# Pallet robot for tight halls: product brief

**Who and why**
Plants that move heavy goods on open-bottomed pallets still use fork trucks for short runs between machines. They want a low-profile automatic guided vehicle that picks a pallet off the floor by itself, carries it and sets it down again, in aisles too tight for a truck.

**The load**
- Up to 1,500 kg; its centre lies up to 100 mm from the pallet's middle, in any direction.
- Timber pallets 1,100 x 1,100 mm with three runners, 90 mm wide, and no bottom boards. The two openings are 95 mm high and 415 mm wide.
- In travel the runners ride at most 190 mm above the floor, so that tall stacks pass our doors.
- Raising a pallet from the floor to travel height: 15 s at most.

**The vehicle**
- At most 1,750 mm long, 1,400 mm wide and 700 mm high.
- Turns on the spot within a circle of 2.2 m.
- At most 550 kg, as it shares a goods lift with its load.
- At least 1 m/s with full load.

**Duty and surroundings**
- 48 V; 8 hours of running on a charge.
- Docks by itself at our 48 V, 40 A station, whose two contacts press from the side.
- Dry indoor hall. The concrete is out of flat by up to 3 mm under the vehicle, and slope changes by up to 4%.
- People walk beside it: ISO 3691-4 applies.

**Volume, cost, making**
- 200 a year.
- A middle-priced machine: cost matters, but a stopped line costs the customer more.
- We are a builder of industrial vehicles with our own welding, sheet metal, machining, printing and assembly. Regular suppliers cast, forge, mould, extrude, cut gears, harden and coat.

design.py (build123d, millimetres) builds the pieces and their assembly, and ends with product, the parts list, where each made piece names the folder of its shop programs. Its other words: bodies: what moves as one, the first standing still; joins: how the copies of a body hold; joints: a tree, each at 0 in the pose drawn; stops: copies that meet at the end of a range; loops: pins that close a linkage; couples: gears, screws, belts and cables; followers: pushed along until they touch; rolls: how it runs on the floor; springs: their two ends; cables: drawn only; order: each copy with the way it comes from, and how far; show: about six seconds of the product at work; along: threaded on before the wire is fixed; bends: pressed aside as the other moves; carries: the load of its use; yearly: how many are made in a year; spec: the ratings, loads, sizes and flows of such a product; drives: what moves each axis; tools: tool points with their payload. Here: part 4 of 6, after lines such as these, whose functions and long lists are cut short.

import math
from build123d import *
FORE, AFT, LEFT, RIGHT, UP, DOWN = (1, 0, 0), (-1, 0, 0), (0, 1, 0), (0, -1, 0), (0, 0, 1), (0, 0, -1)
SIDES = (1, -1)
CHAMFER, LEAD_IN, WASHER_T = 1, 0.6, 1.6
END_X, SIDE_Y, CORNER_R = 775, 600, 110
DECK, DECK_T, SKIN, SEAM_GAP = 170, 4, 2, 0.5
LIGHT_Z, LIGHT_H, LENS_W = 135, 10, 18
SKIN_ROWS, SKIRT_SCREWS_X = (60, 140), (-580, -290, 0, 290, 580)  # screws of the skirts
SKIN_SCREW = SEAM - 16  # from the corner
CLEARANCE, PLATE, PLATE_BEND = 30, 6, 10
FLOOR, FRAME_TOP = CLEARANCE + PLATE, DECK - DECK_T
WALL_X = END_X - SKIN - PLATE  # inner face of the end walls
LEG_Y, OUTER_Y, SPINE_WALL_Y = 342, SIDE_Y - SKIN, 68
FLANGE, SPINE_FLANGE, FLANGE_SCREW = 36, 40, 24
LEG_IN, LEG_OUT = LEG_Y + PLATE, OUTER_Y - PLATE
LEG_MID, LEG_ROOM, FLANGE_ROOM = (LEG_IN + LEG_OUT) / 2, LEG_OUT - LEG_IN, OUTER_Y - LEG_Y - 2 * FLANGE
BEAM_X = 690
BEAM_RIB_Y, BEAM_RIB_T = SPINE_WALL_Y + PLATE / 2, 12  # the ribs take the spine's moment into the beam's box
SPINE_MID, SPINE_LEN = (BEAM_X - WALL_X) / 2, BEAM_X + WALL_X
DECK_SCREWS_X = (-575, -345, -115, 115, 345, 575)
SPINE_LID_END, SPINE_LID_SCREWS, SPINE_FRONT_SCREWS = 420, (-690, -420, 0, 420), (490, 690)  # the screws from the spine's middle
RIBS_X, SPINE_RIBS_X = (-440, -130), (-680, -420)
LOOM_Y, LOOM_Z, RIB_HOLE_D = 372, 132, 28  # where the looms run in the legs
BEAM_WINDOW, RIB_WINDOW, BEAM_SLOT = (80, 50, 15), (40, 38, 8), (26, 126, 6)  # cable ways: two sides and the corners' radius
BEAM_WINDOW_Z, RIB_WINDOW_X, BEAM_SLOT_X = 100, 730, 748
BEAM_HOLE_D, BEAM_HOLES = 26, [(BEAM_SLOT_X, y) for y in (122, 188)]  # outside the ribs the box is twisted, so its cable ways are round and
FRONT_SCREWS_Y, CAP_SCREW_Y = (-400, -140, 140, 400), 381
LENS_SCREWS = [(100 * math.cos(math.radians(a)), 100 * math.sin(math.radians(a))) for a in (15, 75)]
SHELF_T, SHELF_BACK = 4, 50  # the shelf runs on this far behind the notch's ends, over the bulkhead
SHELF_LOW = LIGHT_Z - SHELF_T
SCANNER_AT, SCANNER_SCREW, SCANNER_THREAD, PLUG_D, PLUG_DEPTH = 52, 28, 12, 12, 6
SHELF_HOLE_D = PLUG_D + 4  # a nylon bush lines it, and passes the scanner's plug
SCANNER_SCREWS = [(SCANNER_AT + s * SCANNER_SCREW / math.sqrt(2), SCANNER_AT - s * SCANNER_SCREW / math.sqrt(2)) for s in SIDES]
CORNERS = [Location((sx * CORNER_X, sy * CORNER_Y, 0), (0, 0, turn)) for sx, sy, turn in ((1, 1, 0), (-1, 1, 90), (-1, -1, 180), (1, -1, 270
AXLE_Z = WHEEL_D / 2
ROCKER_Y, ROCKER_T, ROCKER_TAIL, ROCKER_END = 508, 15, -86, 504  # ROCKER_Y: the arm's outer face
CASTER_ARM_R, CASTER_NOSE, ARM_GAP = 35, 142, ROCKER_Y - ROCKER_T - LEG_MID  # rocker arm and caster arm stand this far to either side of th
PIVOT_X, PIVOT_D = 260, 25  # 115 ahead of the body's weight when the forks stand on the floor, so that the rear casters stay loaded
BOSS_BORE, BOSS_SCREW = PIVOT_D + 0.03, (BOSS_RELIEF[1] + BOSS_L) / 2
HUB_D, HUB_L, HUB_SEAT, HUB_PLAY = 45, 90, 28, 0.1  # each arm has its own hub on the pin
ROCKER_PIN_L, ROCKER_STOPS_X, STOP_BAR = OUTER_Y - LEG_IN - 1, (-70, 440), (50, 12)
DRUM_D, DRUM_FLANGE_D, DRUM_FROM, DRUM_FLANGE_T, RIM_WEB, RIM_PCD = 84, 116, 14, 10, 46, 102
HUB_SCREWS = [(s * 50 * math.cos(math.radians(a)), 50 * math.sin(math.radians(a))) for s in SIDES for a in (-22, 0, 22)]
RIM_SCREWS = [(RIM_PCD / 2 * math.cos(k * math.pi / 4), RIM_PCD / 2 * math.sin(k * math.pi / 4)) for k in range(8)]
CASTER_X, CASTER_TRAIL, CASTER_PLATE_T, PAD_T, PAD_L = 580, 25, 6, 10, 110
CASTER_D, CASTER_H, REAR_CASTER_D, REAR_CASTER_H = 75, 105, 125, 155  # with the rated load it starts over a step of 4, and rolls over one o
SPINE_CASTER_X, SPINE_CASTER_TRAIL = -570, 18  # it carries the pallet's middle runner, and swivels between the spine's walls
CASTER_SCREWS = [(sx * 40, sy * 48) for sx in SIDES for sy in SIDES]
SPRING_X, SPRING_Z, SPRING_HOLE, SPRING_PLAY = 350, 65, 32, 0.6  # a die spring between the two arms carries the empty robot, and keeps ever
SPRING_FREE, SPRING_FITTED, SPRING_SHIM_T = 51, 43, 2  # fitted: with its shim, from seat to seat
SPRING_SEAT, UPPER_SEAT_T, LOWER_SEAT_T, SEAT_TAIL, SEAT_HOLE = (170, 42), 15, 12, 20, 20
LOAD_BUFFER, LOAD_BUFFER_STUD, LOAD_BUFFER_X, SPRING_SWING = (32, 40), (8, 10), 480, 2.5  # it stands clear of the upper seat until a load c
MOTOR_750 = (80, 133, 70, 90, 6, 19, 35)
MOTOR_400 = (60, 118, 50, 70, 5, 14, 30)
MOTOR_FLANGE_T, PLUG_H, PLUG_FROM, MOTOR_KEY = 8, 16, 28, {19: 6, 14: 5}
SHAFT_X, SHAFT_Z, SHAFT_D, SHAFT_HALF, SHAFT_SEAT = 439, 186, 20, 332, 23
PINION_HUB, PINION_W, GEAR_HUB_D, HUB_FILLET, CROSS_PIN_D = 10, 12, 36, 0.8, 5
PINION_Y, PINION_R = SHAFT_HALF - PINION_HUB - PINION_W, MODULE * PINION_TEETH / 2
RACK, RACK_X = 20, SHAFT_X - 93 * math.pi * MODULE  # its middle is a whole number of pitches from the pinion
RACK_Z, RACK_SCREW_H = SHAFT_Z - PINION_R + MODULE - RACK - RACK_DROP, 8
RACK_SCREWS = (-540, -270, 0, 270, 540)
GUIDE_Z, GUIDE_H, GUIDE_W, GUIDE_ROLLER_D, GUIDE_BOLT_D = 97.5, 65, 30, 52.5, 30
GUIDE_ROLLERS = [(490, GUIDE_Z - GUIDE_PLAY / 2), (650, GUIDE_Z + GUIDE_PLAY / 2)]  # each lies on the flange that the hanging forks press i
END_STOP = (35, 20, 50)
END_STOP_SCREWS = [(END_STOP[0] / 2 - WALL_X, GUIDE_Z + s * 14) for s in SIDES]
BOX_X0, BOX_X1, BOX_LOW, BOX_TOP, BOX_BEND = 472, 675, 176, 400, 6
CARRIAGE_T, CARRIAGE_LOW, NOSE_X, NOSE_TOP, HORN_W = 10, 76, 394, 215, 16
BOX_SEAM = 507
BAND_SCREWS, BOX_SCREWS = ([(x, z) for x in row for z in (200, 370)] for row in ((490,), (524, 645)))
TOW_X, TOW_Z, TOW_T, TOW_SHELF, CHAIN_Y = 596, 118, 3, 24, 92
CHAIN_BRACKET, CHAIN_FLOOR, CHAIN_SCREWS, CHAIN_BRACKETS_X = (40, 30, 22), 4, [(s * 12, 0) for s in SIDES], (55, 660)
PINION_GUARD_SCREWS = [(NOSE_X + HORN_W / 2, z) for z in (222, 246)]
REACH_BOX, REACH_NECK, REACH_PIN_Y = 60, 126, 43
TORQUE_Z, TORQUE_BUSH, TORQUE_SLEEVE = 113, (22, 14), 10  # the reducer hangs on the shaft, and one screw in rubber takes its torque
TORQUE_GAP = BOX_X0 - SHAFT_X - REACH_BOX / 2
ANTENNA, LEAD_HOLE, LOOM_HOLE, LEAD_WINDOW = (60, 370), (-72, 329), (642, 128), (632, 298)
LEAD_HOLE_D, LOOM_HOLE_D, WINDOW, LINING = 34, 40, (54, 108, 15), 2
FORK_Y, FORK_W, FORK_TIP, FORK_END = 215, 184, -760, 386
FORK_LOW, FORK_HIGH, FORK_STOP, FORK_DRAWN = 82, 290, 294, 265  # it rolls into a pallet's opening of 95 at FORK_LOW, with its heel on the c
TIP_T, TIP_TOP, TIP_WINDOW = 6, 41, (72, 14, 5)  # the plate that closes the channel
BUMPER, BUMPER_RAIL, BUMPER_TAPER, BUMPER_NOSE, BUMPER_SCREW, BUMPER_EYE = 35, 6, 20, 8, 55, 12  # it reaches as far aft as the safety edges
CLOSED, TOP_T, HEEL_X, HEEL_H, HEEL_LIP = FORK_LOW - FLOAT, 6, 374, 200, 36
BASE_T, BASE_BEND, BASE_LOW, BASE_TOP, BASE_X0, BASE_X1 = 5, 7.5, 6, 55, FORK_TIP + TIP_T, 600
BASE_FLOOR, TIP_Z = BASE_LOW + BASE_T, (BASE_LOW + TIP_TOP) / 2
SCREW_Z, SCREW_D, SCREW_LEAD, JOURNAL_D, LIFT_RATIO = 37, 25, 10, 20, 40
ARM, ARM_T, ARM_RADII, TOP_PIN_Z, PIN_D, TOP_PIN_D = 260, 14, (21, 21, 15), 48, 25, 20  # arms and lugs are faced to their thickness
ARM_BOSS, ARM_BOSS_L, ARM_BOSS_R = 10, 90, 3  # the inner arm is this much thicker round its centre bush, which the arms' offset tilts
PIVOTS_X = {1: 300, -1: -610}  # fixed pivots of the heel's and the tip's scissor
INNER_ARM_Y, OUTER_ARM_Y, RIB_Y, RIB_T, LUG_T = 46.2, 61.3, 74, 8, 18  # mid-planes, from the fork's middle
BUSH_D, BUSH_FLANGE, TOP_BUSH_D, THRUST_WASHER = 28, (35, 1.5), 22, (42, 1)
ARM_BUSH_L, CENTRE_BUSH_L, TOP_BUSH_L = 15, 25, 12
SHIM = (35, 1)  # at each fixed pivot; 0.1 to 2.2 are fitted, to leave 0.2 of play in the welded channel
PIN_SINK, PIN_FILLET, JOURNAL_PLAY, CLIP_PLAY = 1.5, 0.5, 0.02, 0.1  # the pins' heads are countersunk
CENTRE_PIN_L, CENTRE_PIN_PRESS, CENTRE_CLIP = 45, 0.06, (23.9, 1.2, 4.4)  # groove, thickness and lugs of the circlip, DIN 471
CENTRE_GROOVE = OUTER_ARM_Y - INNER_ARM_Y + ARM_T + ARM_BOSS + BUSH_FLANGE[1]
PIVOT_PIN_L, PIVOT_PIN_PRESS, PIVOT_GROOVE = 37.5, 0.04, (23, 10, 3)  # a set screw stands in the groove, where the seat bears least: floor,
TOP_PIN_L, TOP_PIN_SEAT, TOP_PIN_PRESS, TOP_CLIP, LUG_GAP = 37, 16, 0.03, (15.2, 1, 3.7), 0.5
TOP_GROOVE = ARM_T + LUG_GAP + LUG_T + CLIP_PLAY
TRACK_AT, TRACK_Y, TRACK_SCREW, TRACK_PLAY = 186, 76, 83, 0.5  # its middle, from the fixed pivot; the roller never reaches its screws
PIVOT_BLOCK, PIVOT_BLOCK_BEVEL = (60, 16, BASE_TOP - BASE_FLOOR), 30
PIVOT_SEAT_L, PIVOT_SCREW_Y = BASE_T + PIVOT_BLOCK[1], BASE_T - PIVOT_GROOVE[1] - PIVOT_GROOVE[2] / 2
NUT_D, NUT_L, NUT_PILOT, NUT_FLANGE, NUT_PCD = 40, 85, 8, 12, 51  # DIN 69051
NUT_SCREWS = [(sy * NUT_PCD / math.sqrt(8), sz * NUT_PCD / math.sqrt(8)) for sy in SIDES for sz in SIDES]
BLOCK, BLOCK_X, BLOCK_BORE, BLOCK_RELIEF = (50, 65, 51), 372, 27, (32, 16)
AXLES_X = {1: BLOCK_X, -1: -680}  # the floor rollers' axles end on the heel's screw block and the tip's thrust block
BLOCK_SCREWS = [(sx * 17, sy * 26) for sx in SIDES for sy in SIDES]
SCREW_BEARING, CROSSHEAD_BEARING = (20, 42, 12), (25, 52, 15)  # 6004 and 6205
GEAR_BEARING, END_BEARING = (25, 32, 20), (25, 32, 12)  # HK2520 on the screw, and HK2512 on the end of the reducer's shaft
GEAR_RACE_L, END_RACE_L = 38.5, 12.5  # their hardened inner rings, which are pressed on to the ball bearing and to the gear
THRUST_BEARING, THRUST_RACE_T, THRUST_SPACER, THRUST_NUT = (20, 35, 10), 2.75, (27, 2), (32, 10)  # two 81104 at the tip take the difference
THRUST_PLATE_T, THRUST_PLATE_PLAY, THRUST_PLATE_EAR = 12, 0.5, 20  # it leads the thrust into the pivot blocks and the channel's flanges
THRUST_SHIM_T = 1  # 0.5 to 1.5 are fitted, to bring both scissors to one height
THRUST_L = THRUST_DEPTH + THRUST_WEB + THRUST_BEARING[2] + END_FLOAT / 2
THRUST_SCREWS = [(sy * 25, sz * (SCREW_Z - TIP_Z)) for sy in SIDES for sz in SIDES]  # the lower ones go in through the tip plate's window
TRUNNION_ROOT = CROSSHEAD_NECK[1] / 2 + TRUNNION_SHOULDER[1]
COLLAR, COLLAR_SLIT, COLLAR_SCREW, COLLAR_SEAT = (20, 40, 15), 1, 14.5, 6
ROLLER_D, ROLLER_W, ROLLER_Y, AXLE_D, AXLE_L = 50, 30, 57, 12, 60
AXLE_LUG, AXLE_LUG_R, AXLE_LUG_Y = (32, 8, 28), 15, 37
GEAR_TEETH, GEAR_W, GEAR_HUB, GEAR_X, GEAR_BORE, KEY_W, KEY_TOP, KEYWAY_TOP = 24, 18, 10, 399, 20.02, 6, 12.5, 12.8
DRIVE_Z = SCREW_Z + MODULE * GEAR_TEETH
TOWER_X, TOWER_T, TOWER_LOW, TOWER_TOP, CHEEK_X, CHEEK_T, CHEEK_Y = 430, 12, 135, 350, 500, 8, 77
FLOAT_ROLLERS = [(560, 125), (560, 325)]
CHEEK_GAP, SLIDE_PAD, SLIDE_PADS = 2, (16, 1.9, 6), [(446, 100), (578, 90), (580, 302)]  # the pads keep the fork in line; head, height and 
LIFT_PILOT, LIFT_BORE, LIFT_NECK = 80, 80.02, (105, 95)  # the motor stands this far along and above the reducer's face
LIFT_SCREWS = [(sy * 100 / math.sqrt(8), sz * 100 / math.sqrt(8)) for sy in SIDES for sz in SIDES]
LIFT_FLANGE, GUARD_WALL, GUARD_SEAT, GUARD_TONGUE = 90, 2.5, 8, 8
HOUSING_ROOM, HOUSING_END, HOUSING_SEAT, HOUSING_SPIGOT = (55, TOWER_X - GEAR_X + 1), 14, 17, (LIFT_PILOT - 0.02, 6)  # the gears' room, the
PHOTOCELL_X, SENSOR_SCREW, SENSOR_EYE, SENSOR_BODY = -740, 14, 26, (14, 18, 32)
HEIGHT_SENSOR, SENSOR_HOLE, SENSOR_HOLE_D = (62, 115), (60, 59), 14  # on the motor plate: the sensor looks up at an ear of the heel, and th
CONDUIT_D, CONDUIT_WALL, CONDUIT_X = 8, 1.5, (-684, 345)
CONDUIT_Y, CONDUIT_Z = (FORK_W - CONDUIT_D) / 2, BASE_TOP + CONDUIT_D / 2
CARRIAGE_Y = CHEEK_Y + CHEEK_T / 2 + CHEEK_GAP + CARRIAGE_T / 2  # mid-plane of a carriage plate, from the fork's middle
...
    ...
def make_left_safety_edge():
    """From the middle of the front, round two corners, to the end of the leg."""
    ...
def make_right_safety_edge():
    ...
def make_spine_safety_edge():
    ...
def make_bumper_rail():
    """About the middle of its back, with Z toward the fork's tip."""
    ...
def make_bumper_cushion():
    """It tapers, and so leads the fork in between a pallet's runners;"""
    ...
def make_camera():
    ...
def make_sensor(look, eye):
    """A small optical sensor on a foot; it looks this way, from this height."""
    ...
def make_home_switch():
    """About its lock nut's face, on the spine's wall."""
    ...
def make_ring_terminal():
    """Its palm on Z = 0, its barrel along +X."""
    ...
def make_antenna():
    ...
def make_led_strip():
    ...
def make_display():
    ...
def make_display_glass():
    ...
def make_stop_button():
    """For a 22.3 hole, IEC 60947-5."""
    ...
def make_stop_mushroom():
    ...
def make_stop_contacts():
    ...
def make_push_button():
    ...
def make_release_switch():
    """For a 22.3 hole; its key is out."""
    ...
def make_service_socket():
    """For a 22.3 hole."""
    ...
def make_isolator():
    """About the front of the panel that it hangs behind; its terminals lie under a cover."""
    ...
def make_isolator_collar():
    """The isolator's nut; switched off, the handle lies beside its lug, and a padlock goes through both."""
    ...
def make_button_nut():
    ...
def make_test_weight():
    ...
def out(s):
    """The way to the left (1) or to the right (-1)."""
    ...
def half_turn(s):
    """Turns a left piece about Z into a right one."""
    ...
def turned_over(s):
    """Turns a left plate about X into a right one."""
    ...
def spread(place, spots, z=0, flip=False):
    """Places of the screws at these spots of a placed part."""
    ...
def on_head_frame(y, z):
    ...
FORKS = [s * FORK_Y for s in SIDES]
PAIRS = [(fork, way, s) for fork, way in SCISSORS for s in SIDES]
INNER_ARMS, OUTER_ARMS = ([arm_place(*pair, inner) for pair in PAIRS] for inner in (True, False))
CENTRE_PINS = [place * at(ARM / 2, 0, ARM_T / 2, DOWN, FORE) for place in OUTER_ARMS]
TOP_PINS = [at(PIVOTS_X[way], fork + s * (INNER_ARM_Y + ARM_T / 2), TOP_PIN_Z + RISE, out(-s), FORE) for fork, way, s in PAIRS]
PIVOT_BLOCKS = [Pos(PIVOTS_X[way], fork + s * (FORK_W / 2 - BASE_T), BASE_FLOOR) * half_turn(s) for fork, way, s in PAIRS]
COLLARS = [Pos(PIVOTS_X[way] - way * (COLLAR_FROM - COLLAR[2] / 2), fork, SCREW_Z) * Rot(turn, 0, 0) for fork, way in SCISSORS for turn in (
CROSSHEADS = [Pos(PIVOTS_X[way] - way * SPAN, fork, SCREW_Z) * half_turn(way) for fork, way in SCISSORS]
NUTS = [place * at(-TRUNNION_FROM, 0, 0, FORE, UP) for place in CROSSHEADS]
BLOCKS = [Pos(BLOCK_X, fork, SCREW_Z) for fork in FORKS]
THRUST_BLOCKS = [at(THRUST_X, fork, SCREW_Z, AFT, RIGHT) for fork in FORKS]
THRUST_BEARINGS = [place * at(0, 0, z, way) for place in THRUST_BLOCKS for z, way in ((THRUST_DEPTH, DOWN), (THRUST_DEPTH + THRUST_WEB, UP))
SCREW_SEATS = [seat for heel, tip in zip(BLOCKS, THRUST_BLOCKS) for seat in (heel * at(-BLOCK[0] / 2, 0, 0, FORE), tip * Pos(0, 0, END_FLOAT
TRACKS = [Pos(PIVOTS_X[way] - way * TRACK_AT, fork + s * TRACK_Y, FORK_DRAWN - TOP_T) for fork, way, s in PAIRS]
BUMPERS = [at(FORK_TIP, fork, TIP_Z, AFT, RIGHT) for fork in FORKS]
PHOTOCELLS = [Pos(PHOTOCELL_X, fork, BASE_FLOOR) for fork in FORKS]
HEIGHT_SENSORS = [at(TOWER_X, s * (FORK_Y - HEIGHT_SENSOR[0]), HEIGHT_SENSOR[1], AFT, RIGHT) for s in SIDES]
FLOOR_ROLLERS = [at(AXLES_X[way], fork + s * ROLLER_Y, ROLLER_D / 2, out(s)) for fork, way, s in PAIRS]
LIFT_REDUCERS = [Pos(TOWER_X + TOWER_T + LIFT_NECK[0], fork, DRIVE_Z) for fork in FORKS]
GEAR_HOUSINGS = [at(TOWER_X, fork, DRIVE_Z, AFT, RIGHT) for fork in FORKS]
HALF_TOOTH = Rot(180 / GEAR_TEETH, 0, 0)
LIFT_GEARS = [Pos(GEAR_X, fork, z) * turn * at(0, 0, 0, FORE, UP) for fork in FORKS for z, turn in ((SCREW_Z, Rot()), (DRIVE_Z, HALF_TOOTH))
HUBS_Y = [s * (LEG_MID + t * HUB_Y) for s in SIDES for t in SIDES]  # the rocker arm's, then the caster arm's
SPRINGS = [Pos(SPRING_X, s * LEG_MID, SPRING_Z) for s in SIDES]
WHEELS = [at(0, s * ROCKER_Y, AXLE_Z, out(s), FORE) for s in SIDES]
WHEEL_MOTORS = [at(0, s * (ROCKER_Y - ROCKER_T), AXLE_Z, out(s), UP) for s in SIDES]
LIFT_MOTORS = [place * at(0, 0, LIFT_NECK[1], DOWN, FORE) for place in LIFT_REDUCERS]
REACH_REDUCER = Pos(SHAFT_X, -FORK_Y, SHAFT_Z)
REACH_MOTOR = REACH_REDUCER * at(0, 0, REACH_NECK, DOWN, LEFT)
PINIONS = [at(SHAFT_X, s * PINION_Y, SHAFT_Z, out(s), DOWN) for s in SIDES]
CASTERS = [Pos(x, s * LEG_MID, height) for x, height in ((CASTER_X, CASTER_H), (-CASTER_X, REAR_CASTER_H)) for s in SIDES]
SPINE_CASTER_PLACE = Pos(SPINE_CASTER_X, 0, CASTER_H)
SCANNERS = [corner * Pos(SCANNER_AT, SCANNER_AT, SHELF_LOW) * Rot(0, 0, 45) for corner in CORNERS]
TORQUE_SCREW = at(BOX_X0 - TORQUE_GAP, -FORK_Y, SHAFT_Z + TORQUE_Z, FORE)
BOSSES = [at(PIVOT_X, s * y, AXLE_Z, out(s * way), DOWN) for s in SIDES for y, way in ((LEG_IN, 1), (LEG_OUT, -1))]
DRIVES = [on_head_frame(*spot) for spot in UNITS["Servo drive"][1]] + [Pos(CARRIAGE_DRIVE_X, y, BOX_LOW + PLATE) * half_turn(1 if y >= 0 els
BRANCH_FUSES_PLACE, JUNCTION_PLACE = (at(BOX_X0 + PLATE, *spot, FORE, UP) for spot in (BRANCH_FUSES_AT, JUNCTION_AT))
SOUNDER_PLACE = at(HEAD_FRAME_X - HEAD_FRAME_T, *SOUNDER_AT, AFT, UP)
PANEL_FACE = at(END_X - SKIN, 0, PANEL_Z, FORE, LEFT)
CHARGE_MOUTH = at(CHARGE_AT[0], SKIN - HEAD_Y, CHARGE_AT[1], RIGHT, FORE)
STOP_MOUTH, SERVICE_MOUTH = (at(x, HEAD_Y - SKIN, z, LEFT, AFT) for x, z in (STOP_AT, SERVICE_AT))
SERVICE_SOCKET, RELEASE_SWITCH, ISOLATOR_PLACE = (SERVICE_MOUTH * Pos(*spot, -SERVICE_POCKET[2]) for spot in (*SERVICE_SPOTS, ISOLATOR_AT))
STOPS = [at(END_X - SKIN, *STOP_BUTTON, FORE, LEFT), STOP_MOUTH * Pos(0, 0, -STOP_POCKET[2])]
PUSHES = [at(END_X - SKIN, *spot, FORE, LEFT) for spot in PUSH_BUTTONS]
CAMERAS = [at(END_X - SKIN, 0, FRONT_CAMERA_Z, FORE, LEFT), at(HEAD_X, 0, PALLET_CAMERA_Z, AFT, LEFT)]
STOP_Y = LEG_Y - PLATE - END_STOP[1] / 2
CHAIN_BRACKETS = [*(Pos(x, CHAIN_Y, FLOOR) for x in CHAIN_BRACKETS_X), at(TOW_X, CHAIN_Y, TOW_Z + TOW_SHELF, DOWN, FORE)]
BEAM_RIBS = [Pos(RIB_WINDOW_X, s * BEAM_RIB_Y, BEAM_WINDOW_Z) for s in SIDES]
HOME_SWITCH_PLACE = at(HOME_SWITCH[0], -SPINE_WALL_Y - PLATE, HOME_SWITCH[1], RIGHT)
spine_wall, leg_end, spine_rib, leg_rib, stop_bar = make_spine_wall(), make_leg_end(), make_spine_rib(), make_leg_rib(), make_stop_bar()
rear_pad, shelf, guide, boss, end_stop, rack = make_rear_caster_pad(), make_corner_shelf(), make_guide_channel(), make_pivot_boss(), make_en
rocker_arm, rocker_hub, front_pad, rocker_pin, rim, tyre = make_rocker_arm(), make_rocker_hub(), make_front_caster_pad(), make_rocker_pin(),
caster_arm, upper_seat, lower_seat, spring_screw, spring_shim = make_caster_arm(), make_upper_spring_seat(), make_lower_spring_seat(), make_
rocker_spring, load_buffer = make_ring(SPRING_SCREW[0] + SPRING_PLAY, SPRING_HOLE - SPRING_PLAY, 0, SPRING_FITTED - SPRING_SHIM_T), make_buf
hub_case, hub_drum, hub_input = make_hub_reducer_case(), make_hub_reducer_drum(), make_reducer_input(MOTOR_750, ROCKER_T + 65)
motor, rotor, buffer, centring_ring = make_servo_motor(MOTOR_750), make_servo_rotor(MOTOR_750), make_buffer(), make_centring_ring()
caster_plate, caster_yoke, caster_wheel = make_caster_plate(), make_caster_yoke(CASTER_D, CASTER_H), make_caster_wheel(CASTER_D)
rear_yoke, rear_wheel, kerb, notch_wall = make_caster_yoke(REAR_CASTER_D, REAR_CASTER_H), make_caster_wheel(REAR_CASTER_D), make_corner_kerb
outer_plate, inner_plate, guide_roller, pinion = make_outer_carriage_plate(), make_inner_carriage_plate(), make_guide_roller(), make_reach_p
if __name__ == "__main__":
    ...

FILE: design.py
    beam_rib, bulkhead, hood_lug, chain_bracket, slide_pad = make_beam_rib(), make_leg_bulkhead(), make_hood_lug(), make_chain_bracket(), make_slide_pad()
    window_grommet, slot_grommet, rib_grommet = make_grommet(*WINDOW, CARRIAGE_T), make_grommet(*BEAM_SLOT, PLATE), make_grommet(*RIB_WINDOW, BEAM_RIB_T)
    leg_grommet, top_grommet, sensor_grommet = make_round_grommet(RIB_HOLE_D, PLATE), make_round_grommet(BEAM_HOLE_D, PLATE), make_round_grommet(SENSOR_HOLE_D, TOWER_T)
    cable_bush = make_flanged_bush(PLUG_D + 1, SHELF_HOLE_D, SHELF_T + 1, SHELF_HOLE_D + 3)
    washer, spring_washer, thrust_washer = make_ring(6.4, 12, 0, WASHER_T), make_ring(6.1, 11.8, 0, WASHER_T), make_ring(PIN_D + 0.1, THRUST_WASHER[0], 0, THRUST_WASHER[1])
    lock_nuts, torque_bush, terminal, terminal_sleeve = {d: make_lock_nut(d) for d in (3, 4)}, make_torque_bush(), make_ring_terminal(), make_ring(6.4, TERMINAL_SLEEVE[0], -TERMINAL_SLEEVE[1], 0)
    channel, pivot_block, motor_plate, cheek, gear_housing = make_fork_channel(), make_pivot_block(), make_motor_plate(), make_tower_cheek(), make_gear_housing()
    tip_plate, track, bumper_rail, cushion, shim = make_fork_tip_plate(), make_roller_track(), make_bumper_rail(), make_bumper_cushion(), make_ring(PIN_D + 0.1, SHIM[0], 0, SHIM[1])
    fork_plate, heel, fork_rib, lug, axle_lug, conduit = make_fork_plate(), make_fork_heel(), make_fork_rib(), make_fork_lug(), make_axle_lug(), make_conduit()
    inner_arm, outer_arm, centre_pin, crosshead, block, gear = make_inner_arm(), make_outer_arm(), make_centre_pin(), make_crosshead(), make_screw_block(), make_lift_gear()
    ball_screw, ball_nut, roller, roller_sleeve, track_roller = make_ball_screw(), make_ball_nut(), make_floor_roller(), make_floor_roller_sleeve(), make_track_roller()
    lift_case, lift_shaft, lift_input, screw_key = make_lift_reducer_case(), make_lift_reducer_shaft(), make_reducer_input(MOTOR_750, LIFT_NECK[1]), make_screw_key()
    rocker_bush, shaft_bush = make_flanged_bush(PIVOT_D, HUB_SEAT, 21.5, 35), make_flanged_bush(SHAFT_D, SHAFT_SEAT, 11.5, 30)
    arm_bush, centre_bush = (make_flanged_bush(PIN_D, BUSH_D, length, BUSH_FLANGE[0]) for length in (ARM_BUSH_L, CENTRE_BUSH_L))
    top_bush, end_bearing = make_bush(TOP_PIN_D, TOP_BUSH_D, TOP_BUSH_L), make_bush(*END_BEARING)
    gear_race, end_race = (make_ring(JOURNAL_D, GEAR_BEARING[0], 0, length) for length in (GEAR_RACE_L, END_RACE_L))
    inner_ring, outer_ring = make_ring(SCREW_BEARING[0], 27, 0, SCREW_BEARING[2]), make_ring(27.6, SCREW_BEARING[1], 0, SCREW_BEARING[2])
    thrust_plate, thrust_shim, thrust_block, thrust_nut = make_thrust_plate(), make_thrust_shim(), make_thrust_block(), make_thrust_nut()
    thrust_bearing = make_ring(JOURNAL_D + 1, THRUST_BEARING[1], 0, THRUST_BEARING[2] - THRUST_RACE_T)
    thrust_race, thrust_spacer = make_ring(JOURNAL_D + JOURNAL_PLAY, THRUST_BEARING[1], -THRUST_RACE_T, 0), make_ring(JOURNAL_D + 0.1, THRUST_SPACER[0], 0, THRUST_SPACER[1])
    crosshead_roller, gear_bearing, collar_half = make_crosshead_roller(), make_bush(*GEAR_BEARING), make_collar_half()
    spring_pin, insert = make_ring(3, CROSS_PIN_D, -GEAR_HUB_D / 2, GEAR_HUB_D / 2), make_ring(3, 4, -6, 0)
    pivot_pin, top_pin, axle, centre_clip, top_clip = make_pivot_pin(), make_top_pin(), make_roller_axle(), make_circlip(*CENTRE_CLIP), make_circlip(*TOP_CLIP)
    skirt, end_cap, corner_cover, lens, led_strip, scanner = make_side_skirt(), make_end_cap(), make_corner_cover(), make_light_lens(), make_led_strip(), make_scanner()
    servo_drive, contactor = make_unit(UNITS["Servo drive"][0], 9, ON_FACE), make_unit(UNITS["Contactor"][0])
    camera, photocell, height_sensor = make_camera(), make_sensor(AFT, TIP_Z - BASE_FLOOR), make_sensor(LEFT, SENSOR_EYE)
    contact_bar, standoff, weight = make_contact_bar(), make_standoff(), make_test_weight()
    stop_button, mushroom, stop_contacts, push_button, button_nut = make_stop_button(), make_stop_mushroom(), make_stop_contacts(), make_push_button(), make_button_nut()
    cap = {size: make_cap_screw(*size) for size in ((3, 6), (3, 8), (4, 8), (4, 16), (5, 12), (5, 16), (5, 20), (6, 10), (6, 20), (6, 25), (6, 40), (6, 45), (8, 55), (10, 16))}
    button = {size: make_button_screw(*size) for size in ((3, 8), (4, 6), (4, 40), (5, 8))}
    chain_screw, track_screw, deck_screw, block_screw = make_flat_screw(3, 8), make_flat_screw(4, 12), make_flat_screw(5, 10), make_flat_screw(6, 16)
    pin_set_screw, pivot_set_screw, gear_set_screw = make_set_screw(6, 12), make_pivot_set_screw(), make_set_screw(5, 6)

    assembly = Compound(children=[
        Pos(0, 0, CLEARANCE) * make_base_plate(),  # Base plate-1
        Pos(0, LEG_Y, 0) * make_left_leg_wall(),  # Left leg wall-1
        Pos(0, -LEG_Y, 0) * make_right_leg_wall(),  # Right leg wall-1
        Pos(0, OUTER_Y, 0) * make_left_outer_wall(),  # Left outer wall-1
        Pos(0, -OUTER_Y, 0) * make_right_outer_wall(),  # Right outer wall-1
        *[Pos(SPINE_MID, s * SPINE_WALL_Y, 0) * half_turn(s) * spine_wall for s in SIDES],  # Spine wall
        Pos(BEAM_X, 0, 0) * make_cross_beam(),  # Cross beam-1

        Pos(BEAM_X, 0, FRAME_TOP) * make_beam_top(),  # Beam top-1
        *[place * beam_rib for place in BEAM_RIBS],  # Beam rib
        *[Pos(BEAM_X + PLATE / 2, s * LEG_IN, (FLOOR + SHELF_LOW) / 2) * Rot(0 if s > 0 else 180, 0, 0) * bulkhead for s in SIDES],  # Leg bulkhead
        Pos(WALL_X, 0, 0) * make_front_wall(),  # Front wall-1
        *[Pos(-WALL_X - PLATE / 2, s * LEG_Y, 0) * half_turn(s) * leg_end for s in SIDES],  # Leg end
        Pos(-WALL_X - PLATE, 0, 0) * make_spine_end(),  # Spine end-1
        *[Pos(x, 0, 0) * spine_rib for x in SPINE_RIBS_X],  # Spine rib
        *[Pos(x, s * LEG_MID, 0) * leg_rib for s in SIDES for x in RIBS_X],  # Leg rib
        *[Pos(x, s * LEG_MID, FRAME_TOP) * stop_bar for s in SIDES for x in ROCKER_STOPS_X],  # Stop bar
        *[place * rear_pad for place in CASTERS[2:]],  # Rear caster pad
        SPINE_CASTER_PLACE * make_spine_caster_pad(),  # Spine caster pad-1
        *[corner * Pos(0, 0, LIGHT_Z) * shelf for corner in CORNERS],  # Corner shelf
        *[corner * Pos(0, 0, FLOOR) * kerb for corner in CORNERS],  # Corner kerb
        *[Pos(SPINE_MID, s * LEG_Y, GUIDE_Z) * Rot(0 if s > 0 else 180, 0, 0) * guide for s in SIDES],  # Guide channel
        *[place * boss for place in BOSSES],  # Pivot boss
        *[Pos(RACK_X, s * LEG_Y, RACK_Z) * half_turn(s) * rack for s in SIDES],  # Rack
        *[at(RACK_X + x, s * LEG_IN, RACK_Z + RACK_SCREW_H, out(s)) * washer for s in SIDES for x in RACK_SCREWS],  # Rack washer
        *[at(RACK_X + x, s * (LEG_IN + WASHER_T), RACK_Z + RACK_SCREW_H, out(s)) * cap[6, 20] for s in SIDES for x in RACK_SCREWS],  # Rack screw
        *[Pos(END_STOP_SCREWS[0][0], s * STOP_Y, GUIDE_Z) * Rot(0 if s > 0 else 180, 0, 0) * end_stop for s in SIDES],  # End stop
        *[at(x, s * LEG_IN, z, out(s)) * cap[6, 25] for s in SIDES for x, z in END_STOP_SCREWS],  # End stop screw
        *[at(END_STOP[0] - WALL_X, s * (STOP_Y - 0.5), GUIDE_Z, FORE) * buffer for s in SIDES],  # Reach buffer
        *[at(BEAM_X, s * (BOX_Y - CARRIAGE_T / 2), GUIDE_Z, AFT) * buffer for s in SIDES],  # Reach buffer
        HOME_SWITCH_PLACE * make_home_switch(),  # Home switch-1
        at(BEAM_X + PLATE / 2, 0, BEAM_WINDOW_Z, FORE, LEFT) * make_grommet(*BEAM_WINDOW, PLATE),  # Beam grommet-1
        Pos(BEAM_SLOT_X, 0, FRAME_TOP - PLATE / 2) * slot_grommet,  # Slot grommet-1
        *[Pos(x, y, FRAME_TOP - PLATE / 2) * top_grommet for x, y in BEAM_HOLES],  # Beam top grommet
        *[place * Rot(90, 0, 0) * rib_grommet for place in BEAM_RIBS],  # Rib grommet
        *[at(x, s * LOOM_Y, LOOM_Z, FORE) * leg_grommet for s in SIDES for x in RIBS_X],  # Leg grommet
        *[place * Pos(0, 0, SHELF_T) * cable_bush for place in SCANNERS],  # Cable bush
        *[place * chain_bracket for place in CHAIN_BRACKETS],  # Chain bracket
        *[spot * chain_screw for place in CHAIN_BRACKETS for spot in spread(place, CHAIN_SCREWS, CHAIN_FLOOR)],  # Chain screw

        *[Pos(0, s * (ROCKER_Y - ROCKER_T / 2), AXLE_Z) * rocker_arm for s in SIDES],  # Rocker arm
        *[Pos(PIVOT_X, s * (LEG_MID - ARM_GAP - ROCKER_T / 2), AXLE_Z) * caster_arm for s in SIDES],  # Caster arm
        *[at(PIVOT_X, y, AXLE_Z, LEFT) * rocker_hub for y in HUBS_Y],  # Rocker hub
        *[place * front_pad for place in CASTERS[:2]],  # Front caster pad
        *[at(PIVOT_X, y + t * HUB_L / 2, AXLE_Z, out(t)) * rocker_bush for y in HUBS_Y for t in SIDES],  # Rocker bush
        *[at(PIVOT_X, s * LEG_MID - THRUST_WASHER[1] / 2, AXLE_Z, LEFT) * thrust_washer for s in SIDES],  # Rocker washer
        *[place * Pos(0, 0, SPRING_FITTED + UPPER_SEAT_T / 2) * turned_over(s) * upper_seat for place, s in zip(SPRINGS, SIDES)],  # Upper spring seat
        *[place * Pos(0, 0, -LOWER_SEAT_T / 2) * turned_over(-s) * lower_seat for place, s in zip(SPRINGS, SIDES)],  # Lower spring seat
        *[place * rocker_spring for place in SPRINGS],  # Rocker spring
        *[place * Pos(0, 0, SPRING_FITTED - SPRING_SHIM_T) * spring_shim for place in SPRINGS],  # Spring shim
        *[place * at(0, 0, SPRING_FITTED, DOWN) * spring_screw for place in SPRINGS],  # Spring screw
        *[Pos(LOAD_BUFFER_X, s * LEG_MID, SPRING_Z) * load_buffer for s in SIDES],  # Load buffer
        *[at(PIVOT_X, s * LEG_IN, AXLE_Z, out(s)) * rocker_pin for s in SIDES],  # Rocker pin
        *[place * at(PIVOT_D / 2 + 12, 0, BOSS_SCREW, FORE) * pin_set_screw for place in BOSSES],  # Pin set screw
        *[Pos(x, s * (ROCKER_Y - ROCKER_T / 2), z) * buffer for s in SIDES for x, z in BUFFER_SEATS],  # Rocker buffer
        *[place * hub_case for place in WHEELS],  # Hub reducer case
        *[place * Pos(0, 0, 0.2) * centring_ring for place in WHEEL_MOTORS],  # Centring ring
        *[place * hub_drum for place in WHEELS],  # Hub reducer drum
        *[place * hub_input for place in WHEEL_MOTORS],  # Hub reducer input
        *[spot * cap[6, 25] for place in WHEELS for spot in spread(place, HUB_SCREWS, -ROCKER_T, True)],  # Hub screw
        *[place * motor for place in WHEEL_MOTORS],  # Wheel motor
        *[place * rotor for place in WHEEL_MOTORS],  # Wheel rotor
        *[spot * cap[6, 20] for place in WHEEL_MOTORS for spot in spread(place, bolt_square(MOTOR_750), -MOTOR_FLANGE_T, True)],  # Wheel motor screw
        *[place * Pos(0, 0, DRUM_FROM) * rim for place in WHEELS],  # Wheel rim
        *[place * Pos(0, 0, DRUM_FROM) * tyre for place in WHEELS],  # Tyre
        *[spot * cap[6, 45] for place in WHEELS for spot in spread(place, RIM_SCREWS, DRUM_FROM + RIM_WEB)],  # Rim screw
        *[place * caster_plate for place in CASTERS[:2]],  # Caster plate
        *[place * caster_plate for place in CASTERS[2:]],  # Rear caster plate
        *[place * caster_yoke for place in CASTERS[:2]],  # Caster yoke
        *[place * rear_yoke for place in CASTERS[2:]],  # Rear caster yoke
        *[place * at(-CASTER_TRAIL, 0, CASTER_D / 2 - CASTER_H, out(s)) * caster_wheel for place in CASTERS[:2] for s in SIDES],  # Caster wheel
        *[place * at(-CASTER_TRAIL, 0, REAR_CASTER_D / 2 - REAR_CASTER_H, out(s)) * rear_wheel for place in CASTERS[2:] for s in SIDES],  # Rear caster wheel
        SPINE_CASTER_PLACE * caster_plate,  # Spine caster plate-1
        SPINE_CASTER_PLACE * make_caster_yoke(CASTER_D, CASTER_H, SPINE_CASTER_TRAIL),  # Spine caster yoke-1
        *[SPINE_CASTER_PLACE * at(-SPINE_CASTER_TRAIL, 0, CASTER_D / 2 - CASTER_H, out(s)) * caster_wheel for s in SIDES],  # Spine caster wheel
        *[spot * cap[10, 16] for place in (*CASTERS, SPINE_CASTER_PLACE) for spot in spread(place, CASTER_SCREWS, -CASTER_PLATE_T, True)],  # Caster screw

        *[Pos(0, s * (FORK_Y + CARRIAGE_Y), 0) * outer_plate for s in SIDES],  # Outer carriage plate
        *[Pos(0, s * (FORK_Y - CARRIAGE_Y), 0) * inner_plate for s in SIDES],  # Inner carriage plate
        Pos(BOX_X0, 0, 0) * make_carriage_back(),  # Carriage back-1
        Pos(BOX_X1, 0, 0) * make_carriage_front(),  # Carriage front-1
        Pos(CARRIAGE_DRIVE_X, 0, BOX_LOW) * make_carriage_shelf(),  # Carriage shelf-1
        Pos(BOX_X0, 0, 0) * make_carriage_band(),  # Carriage band-1
        Pos(BOX_SEAM, 0, 0) * make_carriage_cover(),  # Carriage cover-1
        *[at(x, s * (BOX_Y + SKIN), z, out(s)) * button[5, 8] for s in SIDES for x, z in (*BAND_SCREWS, *BOX_SCREWS)],  # Cover screw
        *[at(x, s * BOX_Y, z, out(s)) * guide_roller for s in SIDES for x, z in GUIDE_ROLLERS],  # Guide roller
        Pos(TOW_X, BAY_Y, TOW_Z) * make_tow_bracket(),  # Tow bracket-1
        *[at(TOW_X + s * 10, BAY_Y - TOW_T, TOW_Z, RIGHT) * cap[5, 12] for s in SIDES],  # Tow screw
        at(BOX_X0 + PLATE / 2, *LEAD_HOLE, FORE) * make_round_grommet(LEAD_HOLE_D, PLATE),  # Lead grommet-1
        at(LOOM_HOLE[0], FORK_Y - CARRIAGE_Y, LOOM_HOLE[1], LEFT) * make_round_grommet(LOOM_HOLE_D, CARRIAGE_T),  # Loom grommet-1
        *[at(LEAD_WINDOW[0], s * (FORK_Y - CARRIAGE_Y), LEAD_WINDOW[1], RIGHT, FORE) * window_grommet for s in SIDES],  # Window grommet
        Pos(BOX_X0, *ANTENNA) * make_antenna(),  # Antenna-1
        *[at(SHAFT_X, s * BOX_Y, SHAFT_Z, out(s)) * shaft_bush for s in SIDES],  # Shaft bush
        at(SHAFT_X, 0, SHAFT_Z, LEFT, UP) * make_cross_shaft(),  # Cross shaft-1
        *[place * pinion for place in PINIONS],  # Reach pinion
        *[Pos(SHAFT_X, y, SHAFT_Z) * spring_pin for y in (PINION_Y + PINION_HUB / 2, -PINION_Y - PINION_HUB / 2, REACH_PIN_Y - FORK_Y)],  # Spring pin
        at(SHAFT_X, BOX_Y, SHAFT_Z, LEFT, AFT) * make_left_pinion_guard(),  # Left pinion guard-1
        at(SHAFT_X, -BOX_Y, SHAFT_Z, RIGHT, FORE) * make_right_pinion_guard(),  # Right pinion guard-1
        *[at(x, s * (BOX_Y + GUARD_SEAT), z, out(s)) * cap[4, 16] for s in SIDES for x, z in PINION_GUARD_SCREWS],  # Pinion guard screw
        REACH_REDUCER * make_reach_reducer_case(),  # Reach reducer case-1
        REACH_REDUCER * make_reach_reducer_sleeve(),  # Reach reducer sleeve-1
        REACH_MOTOR * make_reducer_input(MOTOR_400, REACH_NECK - GEAR_HUB_D / 2 - 0.5),  # Reach reducer input-1
        *[TORQUE_SCREW * at(0, 0, TORQUE_GAP + z, way) * torque_bush for z, way in ((0, DOWN), (PLATE, UP))],  # Torque bush
        TORQUE_SCREW * make_ring(6.4, TORQUE_SLEEVE, 0, PLATE + 2 * TORQUE_GAP),  # Torque sleeve-1
        TORQUE_SCREW * Pos(0, 0, PLATE + 2 * TORQUE_GAP) * make_ring(6.4, 18, 0, WASHER_T),  # Torque washer-1
        TORQUE_SCREW * Pos(0, 0, PLATE + 2 * TORQUE_GAP + WASHER_T) * cap[6, 25],  # Torque screw-1
        REACH_MOTOR * make_servo_motor(MOTOR_400),  # Reach motor-1
        REACH_MOTOR * make_servo_rotor(MOTOR_400),  # Reach rotor-1
        *[spot * cap[5, 20] for spot in spread(REACH_MOTOR, bolt_square(MOTOR_400), -MOTOR_FLANGE_T, True)],  # Reach motor screw

        *[Pos(0, fork, 0) * channel for fork in FORKS],  # Fork channel
        *[Pos(FORK_TIP, fork, TIP_Z) * tip_plate for fork in FORKS],  # Fork tip plate
        *[place * bumper_rail for place in BUMPERS],  # Bumper rail
        *[place * cushion for place in BUMPERS],  # Bumper cushion
        *[spot * cap[5, 12] for place in BUMPERS for spot in spread(place, [(s * BUMPER_SCREW, 0) for s in SIDES], -TIP_T, True)],  # Bumper screw
        *[place * pivot_block for place in PIVOT_BLOCKS],  # Pivot block
        *[Pos(AXLES_X[way], fork + s * AXLE_LUG_Y, ROLLER_D / 2) * half_turn(s) * axle_lug for fork, way, s in PAIRS],  # Axle lug
        *[at(CONDUIT_X[0], fork + s * CONDUIT_Y, CONDUIT_Z, FORE) * conduit for fork in FORKS for s in SIDES],  # Conduit
        *[Pos(TOWER_X, fork, DRIVE_Z) * motor_plate for fork in FORKS],  # Motor plate
        *[Pos(0, fork + s * CHEEK_Y, 0) * cheek for fork in FORKS for s in SIDES],  # Tower cheek
        *[at(x, fork + s * (CHEEK_Y + CHEEK_T / 2), z, out(s)) * track_roller for fork in FORKS for s in SIDES for x, z in FLOAT_ROLLERS],  # Float roller
        *[at(x, fork + s * (CHEEK_Y + CHEEK_T / 2), z, out(s)) * slide_pad for fork in FORKS for s in SIDES for x, z in SLIDE_PADS],  # Slide pad
        *[at(TOWER_X + TOWER_T / 2, fork + s * SENSOR_HOLE[0], SENSOR_HOLE[1], FORE) * sensor_grommet for fork in FORKS for s in SIDES],  # Sensor grommet
        *[Pos(0, fork, FORK_DRAWN) * fork_plate for fork in FORKS],  # Fork plate
        *[Pos(HEEL_X, fork, FORK_DRAWN) * heel for fork in FORKS],  # Fork heel
        *[Pos(0, fork + s * RIB_Y, RISE) * fork_rib for fork in FORKS for s in SIDES],  # Fork rib
        *[place * track for place in TRACKS],  # Roller track
        *[spot * track_screw for place in TRACKS for spot in spread(place, [(s * TRACK_SCREW, 0) for s in SIDES], TOP_T)],  # Track screw
        *[Pos(PIVOTS_X[way], fork + s * (INNER_ARM_Y - (ARM_T + LUG_T) / 2 - LUG_GAP), TOP_PIN_Z + RISE) * half_turn(s) * lug for fork, way, s in PAIRS],  # Fork lug
        *[place * inner_arm for place in INNER_ARMS],  # Inner arm
        *[place * outer_arm for place in OUTER_ARMS],  # Outer arm
        *[place * Pos(0, 0, ARM_T / 2) * arm_bush for pair in zip(INNER_ARMS, OUTER_ARMS) for place in pair],  # Arm bush
        *[place * Pos(ARM / 2, 0, ARM_T / 2 + ARM_BOSS) * centre_bush for place in INNER_ARMS],  # Centre bush
        *[place * Pos(ARM, 0, ARM_T / 2) * top_bush for place in INNER_ARMS],  # Top bush
        *[place * centre_pin for place in CENTRE_PINS],  # Centre pin
        *[place * Pos(0, 0, ARM_T) * thrust_washer for place in CENTRE_PINS],  # Centre washer
        *[place * Pos(0, 0, CENTRE_GROOVE + CLIP_PLAY) * centre_clip for place in CENTRE_PINS],  # Centre circlip
        *[at(PIVOTS_X[way], fork + s * FORK_W / 2, SCREW_Z, out(-s)) * pivot_pin for fork, way, s in PAIRS],  # Pivot pin
        *[place * at(0, -PIVOT_BLOCK[1], SCREW_Z - BASE_FLOOR, RIGHT) * shim for place in PIVOT_BLOCKS],  # Pivot shim
        *[place * Pos(0, PIVOT_SCREW_Y, SCREW_Z - BASE_FLOOR + PIVOT_GROOVE[0] / 2) * pivot_set_screw for place in PIVOT_BLOCKS],  # Pivot set screw
        *[place * top_pin for place in TOP_PINS],  # Top pin
        *[place * Pos(0, 0, TOP_GROOVE + CLIP_PLAY) * top_clip for place in TOP_PINS],  # Top circlip
        *[at(PIVOTS_X[way] - way * SPAN, fork + s * (OUTER_ARM_Y + ARM_T / 2), TOP_PIN_Z + RISE, out(s)) * track_roller for fork, way, s in PAIRS],  # Arm roller
        *[place * crosshead for place in CROSSHEADS],  # Crosshead
        *[at(PIVOTS_X[way] - way * SPAN, fork + s * TRUNNION_ROOT, SCREW_Z, out(s)) * crosshead_roller for fork, way, s in PAIRS],  # Crosshead roller
        *[Pos(0, fork, SCREW_Z) * ball_screw for fork in FORKS],  # Ball screw
        *[Pos(GEAR_X, fork, SCREW_Z) * screw_key for fork in FORKS],  # Screw key
        *[place * collar_half for place in COLLARS],  # Stop collar
        *[place * Pos(0, COLLAR_SCREW, COLLAR_SEAT) * cap[5, 16] for place in COLLARS],  # Collar screw
        *[place * ball_nut for place in NUTS],  # Ball nut
        *[spot * cap[6, 20] for place in NUTS for spot in spread(place, NUT_SCREWS, -NUT_FLANGE, True)],  # Nut screw
        *[place * block for place in BLOCKS],  # Screw block
        *[at(BLOCK_X + x, fork + y, BASE_LOW, DOWN) * block_screw for fork in FORKS for x, y in BLOCK_SCREWS],  # Block screw

        *[place * Pos(0, 0, -THRUST_SHIM_T - THRUST_PLATE_T) * thrust_plate for place in THRUST_BLOCKS],  # Thrust plate
        *[place * Pos(0, 0, -THRUST_SHIM_T) * thrust_shim for place in THRUST_BLOCKS],  # Thrust shim
        *[place * thrust_block for place in THRUST_BLOCKS],  # Thrust block
        *[spot * cap[8, 55] for place in THRUST_BLOCKS for spot in spread(place, THRUST_SCREWS, THRUST_L)],  # Thrust screw
        *[place * Pos(0, 0, SCREW_BEARING[2]) * thrust_spacer for place in SCREW_SEATS[1::2]],  # Thrust spacer
        *[place * thrust_bearing for place in THRUST_BEARINGS],  # Thrust bearing
        *[place * Pos(0, 0, THRUST_BEARING[2]) * thrust_race for place in THRUST_BEARINGS],  # Thrust bearing race
        *[place * Pos(0, 0, THRUST_BEARING[2]) * thrust_nut for place in THRUST_BEARINGS[1::2]],  # Thrust nut
        *[place * inner_ring for place in SCREW_SEATS],  # Bearing inner ring
        *[place * outer_ring for place in SCREW_SEATS],  # Bearing outer ring
        *[place * at(BLOCK[0] / 2, 0, 0, FORE) * gear_bearing for place in BLOCKS],  # Gear bearing
        *[place * Pos(0, 0, SCREW_BEARING[2]) * gear_race for place in SCREW_SEATS[::2]],  # Gear bearing race
        *[place * roller for place in FLOOR_ROLLERS],  # Floor roller
        *[place * roller_sleeve for place in FLOOR_ROLLERS],  # Floor roller sleeve
        *[at(AXLES_X[way], fork + s * (BLOCK[1] / 2 + AXLE_L), ROLLER_D / 2, out(-s)) * axle for fork, way, s in PAIRS],  # Roller axle
        *[place * gear for place in LIFT_GEARS],  # Lift gear
        *[place * at(KEY_TOP + 6, 0, GEAR_W + GEAR_HUB / 2, FORE) * gear_set_screw for place in LIFT_GEARS],  # Gear set screw
        *[place * gear_housing for place in GEAR_HOUSINGS],  # Gear housing
        *[place * at(0, 0, HOUSING_ROOM[1], DOWN) * end_bearing for place in GEAR_HOUSINGS],  # End bearing
        *[at(GEAR_X, fork, DRIVE_Z, AFT) * end_race for fork in FORKS],  # End bearing race
        *[place * lift_case for place in LIFT_REDUCERS],  # Lift reducer case
        *[place * HALF_TOOTH * lift_shaft for place in LIFT_REDUCERS],  # Lift reducer shaft
        *[place * lift_input for place in LIFT_MOTORS],  # Lift reducer input
        *[spot * cap[6, 40] for place in GEAR_HOUSINGS for spot in spread(place, LIFT_SCREWS, HOUSING_SEAT)],  # Lift reducer screw
        *[place * motor for place in LIFT_MOTORS],  # Lift motor
        *[place * rotor for place in LIFT_MOTORS],  # Lift rotor
        *[spot * cap[6, 20] for place in LIFT_MOTORS for spot in spread(place, bolt_square(MOTOR_750), -MOTOR_FLANGE_T, True)],  # Lift motor screw
        *[place * photocell for place in PHOTOCELLS],  # Photocell
        *[place * height_sensor for place in HEIGHT_SENSORS],  # Height sensor
        *[spot * cap[3, 8] for pair in zip(PHOTOCELLS, HEIGHT_SENSORS) for place in pair for spot in spread(place, [(0, s * SENSOR_SCREW) for s in SIDES], 4)],  # Sensor screw

        Pos(0, LEG_MID, DECK) * make_left_deck(),  # Left deck-1
        Pos(0, -LEG_MID, DECK) * make_right_deck(),  # Right deck-1
        Pos(0, 0, DECK) * make_spine_deck(),  # Spine deck-1
        Pos(0, 0, DECK) * make_spine_front_deck(),  # Spine front deck-1
        *[Pos(x, s * y, DECK) * deck_screw for s in SIDES for y in (LEG_Y + FLANGE_SCREW, OUTER_Y - FLANGE_SCREW) for x in DECK_SCREWS_X],  # Deck screw
        *[Pos(x, y, DECK) * deck_screw for row in (SPINE_LID_SCREWS, SPINE_FRONT_SCREWS) for x, y in spine_screws(row)],  # Deck screw
        *[Pos(0, s * (SIDE_Y - SKIN / 2), 0) * skirt for s in SIDES],  # Side skirt
        *[at(x, s * SIDE_Y, z, out(s)) * button[5, 8] for s in SIDES for x in SKIRT_SCREWS_X for z in SKIN_ROWS],  # Skirt screw
        *[Pos(SKIN / 2 - END_X, s * CAP_SCREW_Y, 0) * half_turn(s) * end_cap for s in SIDES],  # End cap
        *[at(-END_X, s * CAP_SCREW_Y, z, AFT) * button[5, 8] for s in SIDES for z in SKIN_ROWS],  # End cap screw
        *[corner * corner_cover for corner in CORNERS],  # Corner cover
        *[corner * spot * button[5, 8] for corner in CORNERS for z in SKIN_ROWS for spot in (at(CORNER_R, CORNER_R - SKIN_SCREW, z, FORE), at(CORNER_R - SKIN_SCREW, CORNER_R, z, LEFT))],  # Corner screw
        *[corner * Pos(0, 0, LIGHT_Z) * lens for corner in CORNERS],  # Light lens
        *[corner * Pos(0, 0, LIGHT_Z) * led_strip for corner in CORNERS],  # LED strip
        *[spot * cap[4, 16] for corner in CORNERS for spot in spread(corner, LENS_SCREWS, LIGHT_Z + LIGHT_H)],  # Lens screw
        *[place * notch_wall for place in SCANNERS],  # Notch wall
        *[place * Pos(0, 0, -SKIN) * scanner for place in SCANNERS],  # Scanner
        *[spot * cap[4, 16] for corner in CORNERS for spot in spread(corner, SCANNER_SCREWS, LIGHT_Z)],  # Scanner screw
        Pos(0, 0, CLEARANCE) * make_left_safety_edge(),  # Left safety edge-1
        Pos(0, 0, CLEARANCE) * make_right_safety_edge(),  # Right safety edge-1
        Pos(-WALL_X - PLATE, 0, CLEARANCE) * make_spine_safety_edge(),  # Spine safety edge-1
        Pos(BATTERY_X, 0, FLOOR) * make_battery(),  # Battery-1
        *[Pos(BATTERY_X + x, y, FLOOR + 4) * cap[6, 10] for x, y in BATTERY_SCREWS],  # Battery screw

        Pos(HEAD_FRAME_X, 0, 0) * make_head_frame(),  # Head frame-1
        *[Pos(x, y, FRAME_TOP + HEAD_FRAME_T) * cap[6, 10] for x, y in FOOT_SCREWS],  # Head frame screw
        on_head_frame(*UNITS["Navigation computer"][1][0]) * make_unit(UNITS["Navigation computer"][0], 12),  # Navigation computer-1
        on_head_frame(*UNITS["Converter"][1][0]) * make_unit(UNITS["Converter"][0], 8),  # Converter-1
        on_head_frame(*UNITS["Safety controller"][1][0]) * make_unit(UNITS["Safety controller"][0], 0, ON_SIDES + ON_FACE),  # Safety controller-1
        on_head_frame(*UNITS["Network switch"][1][0]) * make_unit(UNITS["Network switch"][0]),  # Network switch-1
        on_head_frame(*UNITS["Main fuse"][1][0]) * make_unit(UNITS["Main fuse"][0]),  # Main fuse-1
        on_head_frame(*UNITS["Terminal block"][1][0]) * make_unit(UNITS["Terminal block"][0]),  # Terminal block-1
        on_head_frame(*UNITS["Precharge resistor"][1][0]) * make_unit(UNITS["Precharge resistor"][0]),  # Precharge resistor-1
        *[on_head_frame(*spot) * contactor for spot in UNITS["Contactor"][1]],  # Contactor
        *[place * servo_drive for place in DRIVES],  # Servo drive
        BRANCH_FUSES_PLACE * make_unit(BRANCH_FUSES, 0, ON_FACE),  # Branch fuses-1
        JUNCTION_PLACE * make_unit(JUNCTION, 0, ON_FACE),  # Junction box-1
        SOUNDER_PLACE * make_unit(SOUNDER, 5),  # Sounder-1
        *[spot * cap[4, 8] for size, places in UNITS.values() for place in places for spot in spread(on_head_frame(*place), ears(size), EAR_T)],  # Unit screw
        *[spot * cap[4, 8] for spot in spread(SOUNDER_PLACE, ears(SOUNDER), EAR_T)],  # Sounder screw
        *[spot * cap[4, 8] for place in DRIVES[2:] for spot in spread(place, ears(UNITS["Servo drive"][0]), EAR_T)],  # Drive screw
        *[spot * cap[4, 8] for spot in spread(BRANCH_FUSES_PLACE, ears(BRANCH_FUSES), EAR_T)],  # Branch fuse screw
        *[spot * cap[4, 8] for spot in spread(JUNCTION_PLACE, ears(JUNCTION), EAR_T)],  # Junction box screw
        *[spot * standoff for spot in spread(on_head_frame(*BOARD_AT), BOARD_HOLES)],  # Standoff
        on_head_frame(*BOARD_AT) * Pos(0, 0, STANDOFF_H) * make_lamp_board(),  # Lamp board-1
        *[spot * cap[3, 6] for spot in spread(on_head_frame(*BOARD_AT), BOARD_HOLES, STANDOFF_H + BOARD[2])],  # Board screw

        Pos(HEAD_X, 0, 0) * make_head_wrap(),  # Head wrap-1
        Pos(END_X, 0, 0) * make_head_front(),  # Head front-1
        Pos(HEAD_X, 0, 0) * make_head_back(),  # Head back-1
        *[Pos(END_X - SKIN, y, z) * hood_lug for y, z in LUG_SCREWS],  # Hood lug
        *[at(END_X, y, z, FORE) * button[5, 8] for y, z in (*((y, z) for y in FRONT_SCREWS_Y for z in SKIN_ROWS), *LUG_SCREWS)],  # Front screw
        *[at(HEAD_X, y, z, AFT) * button[4, 6] for y, z in HOOD_SCREWS],  # Back screw
        Pos(END_X - SKIN, 0, PANEL_Z) * make_control_panel(),  # Control panel-1
        *[at(END_X, y, z, FORE) * button[4, 6] for y, z in PANEL_SCREWS],  # Panel screw
        PANEL_FACE * make_display(),  # Display-1
        PANEL_FACE * make_display_glass(),  # Display glass-1
        *[spot * cap[3, 8] for spot in spread(PANEL_FACE, DISPLAY_SCREWS, -PANEL_T, True)],  # Display screw
        *[place * stop_button for place in STOPS],  # Stop button
        *[place * mushroom for place in STOPS],  # Stop mushroom
        *[place * stop_contacts for place in STOPS],  # Stop contacts
        *[place * Pos(0, 0, -PANEL_T) * button_nut for place in STOPS],  # Stop button nut
        *[place * push_button for place in PUSHES],  # Push button
        *[place * Pos(0, 0, -PANEL_T) * button_nut for place in PUSHES],  # Push button nut
        *[place * camera for place in CAMERAS],  # Camera
        *[spot * button[3, 8] for place in CAMERAS for spot in spread(place, [(s * CAMERA_SCREW, 0) for s in SIDES], SKIN)],  # Camera screw
        *[at(HEAD_X + SKIN, s * CAMERA_SCREW, PALLET_CAMERA_Z, FORE) * lock_nuts[3] for s in SIDES],  # Camera nut
        Pos(LIDAR_X, 0, HEAD_TOP) * make_lidar(),  # Lidar-1
        *[spot * cap[3, 8] for spot in spread(Pos(LIDAR_X, 0, HEAD_TOP), LIDAR_SCREWS, -SKIN, True)],  # Lidar screw
        CHARGE_MOUTH * make_charge_pocket(),  # Charge pocket-1
        CHARGE_MOUTH * Pos(0, 0, -CHARGE_POCKET[2]) * make_charge_plate(),  # Charge plate-1
        *[spot * button[4, 40] for spot in spread(CHARGE_MOUTH, pocket_screws(CHARGE_POCKET), SKIN)],  # Charge screw
        *[spot * lock_nuts[4] for spot in spread(CHARGE_MOUTH, pocket_screws(CHARGE_POCKET), -CHARGE_POCKET[2] - CHARGE_PLATE_T, True)],  # Charge nut
        STOP_MOUTH * make_stop_pocket(),  # Stop pocket-1
        SERVICE_MOUTH * make_service_pocket(),  # Service pocket-1
        RELEASE_SWITCH * make_release_switch(),  # Release switch-1
        RELEASE_SWITCH * Pos(0, 0, -POCKET_WALL) * button_nut,  # Release switch nut-1
        SERVICE_SOCKET * make_service_socket(),  # Service socket-1
        SERVICE_SOCKET * Pos(0, 0, -POCKET_WALL) * button_nut,  # Service socket nut-1
        ISOLATOR_PLACE * make_isolator(),  # Isolator-1
        ISOLATOR_PLACE * make_isolator_collar(),  # Isolator collar-1
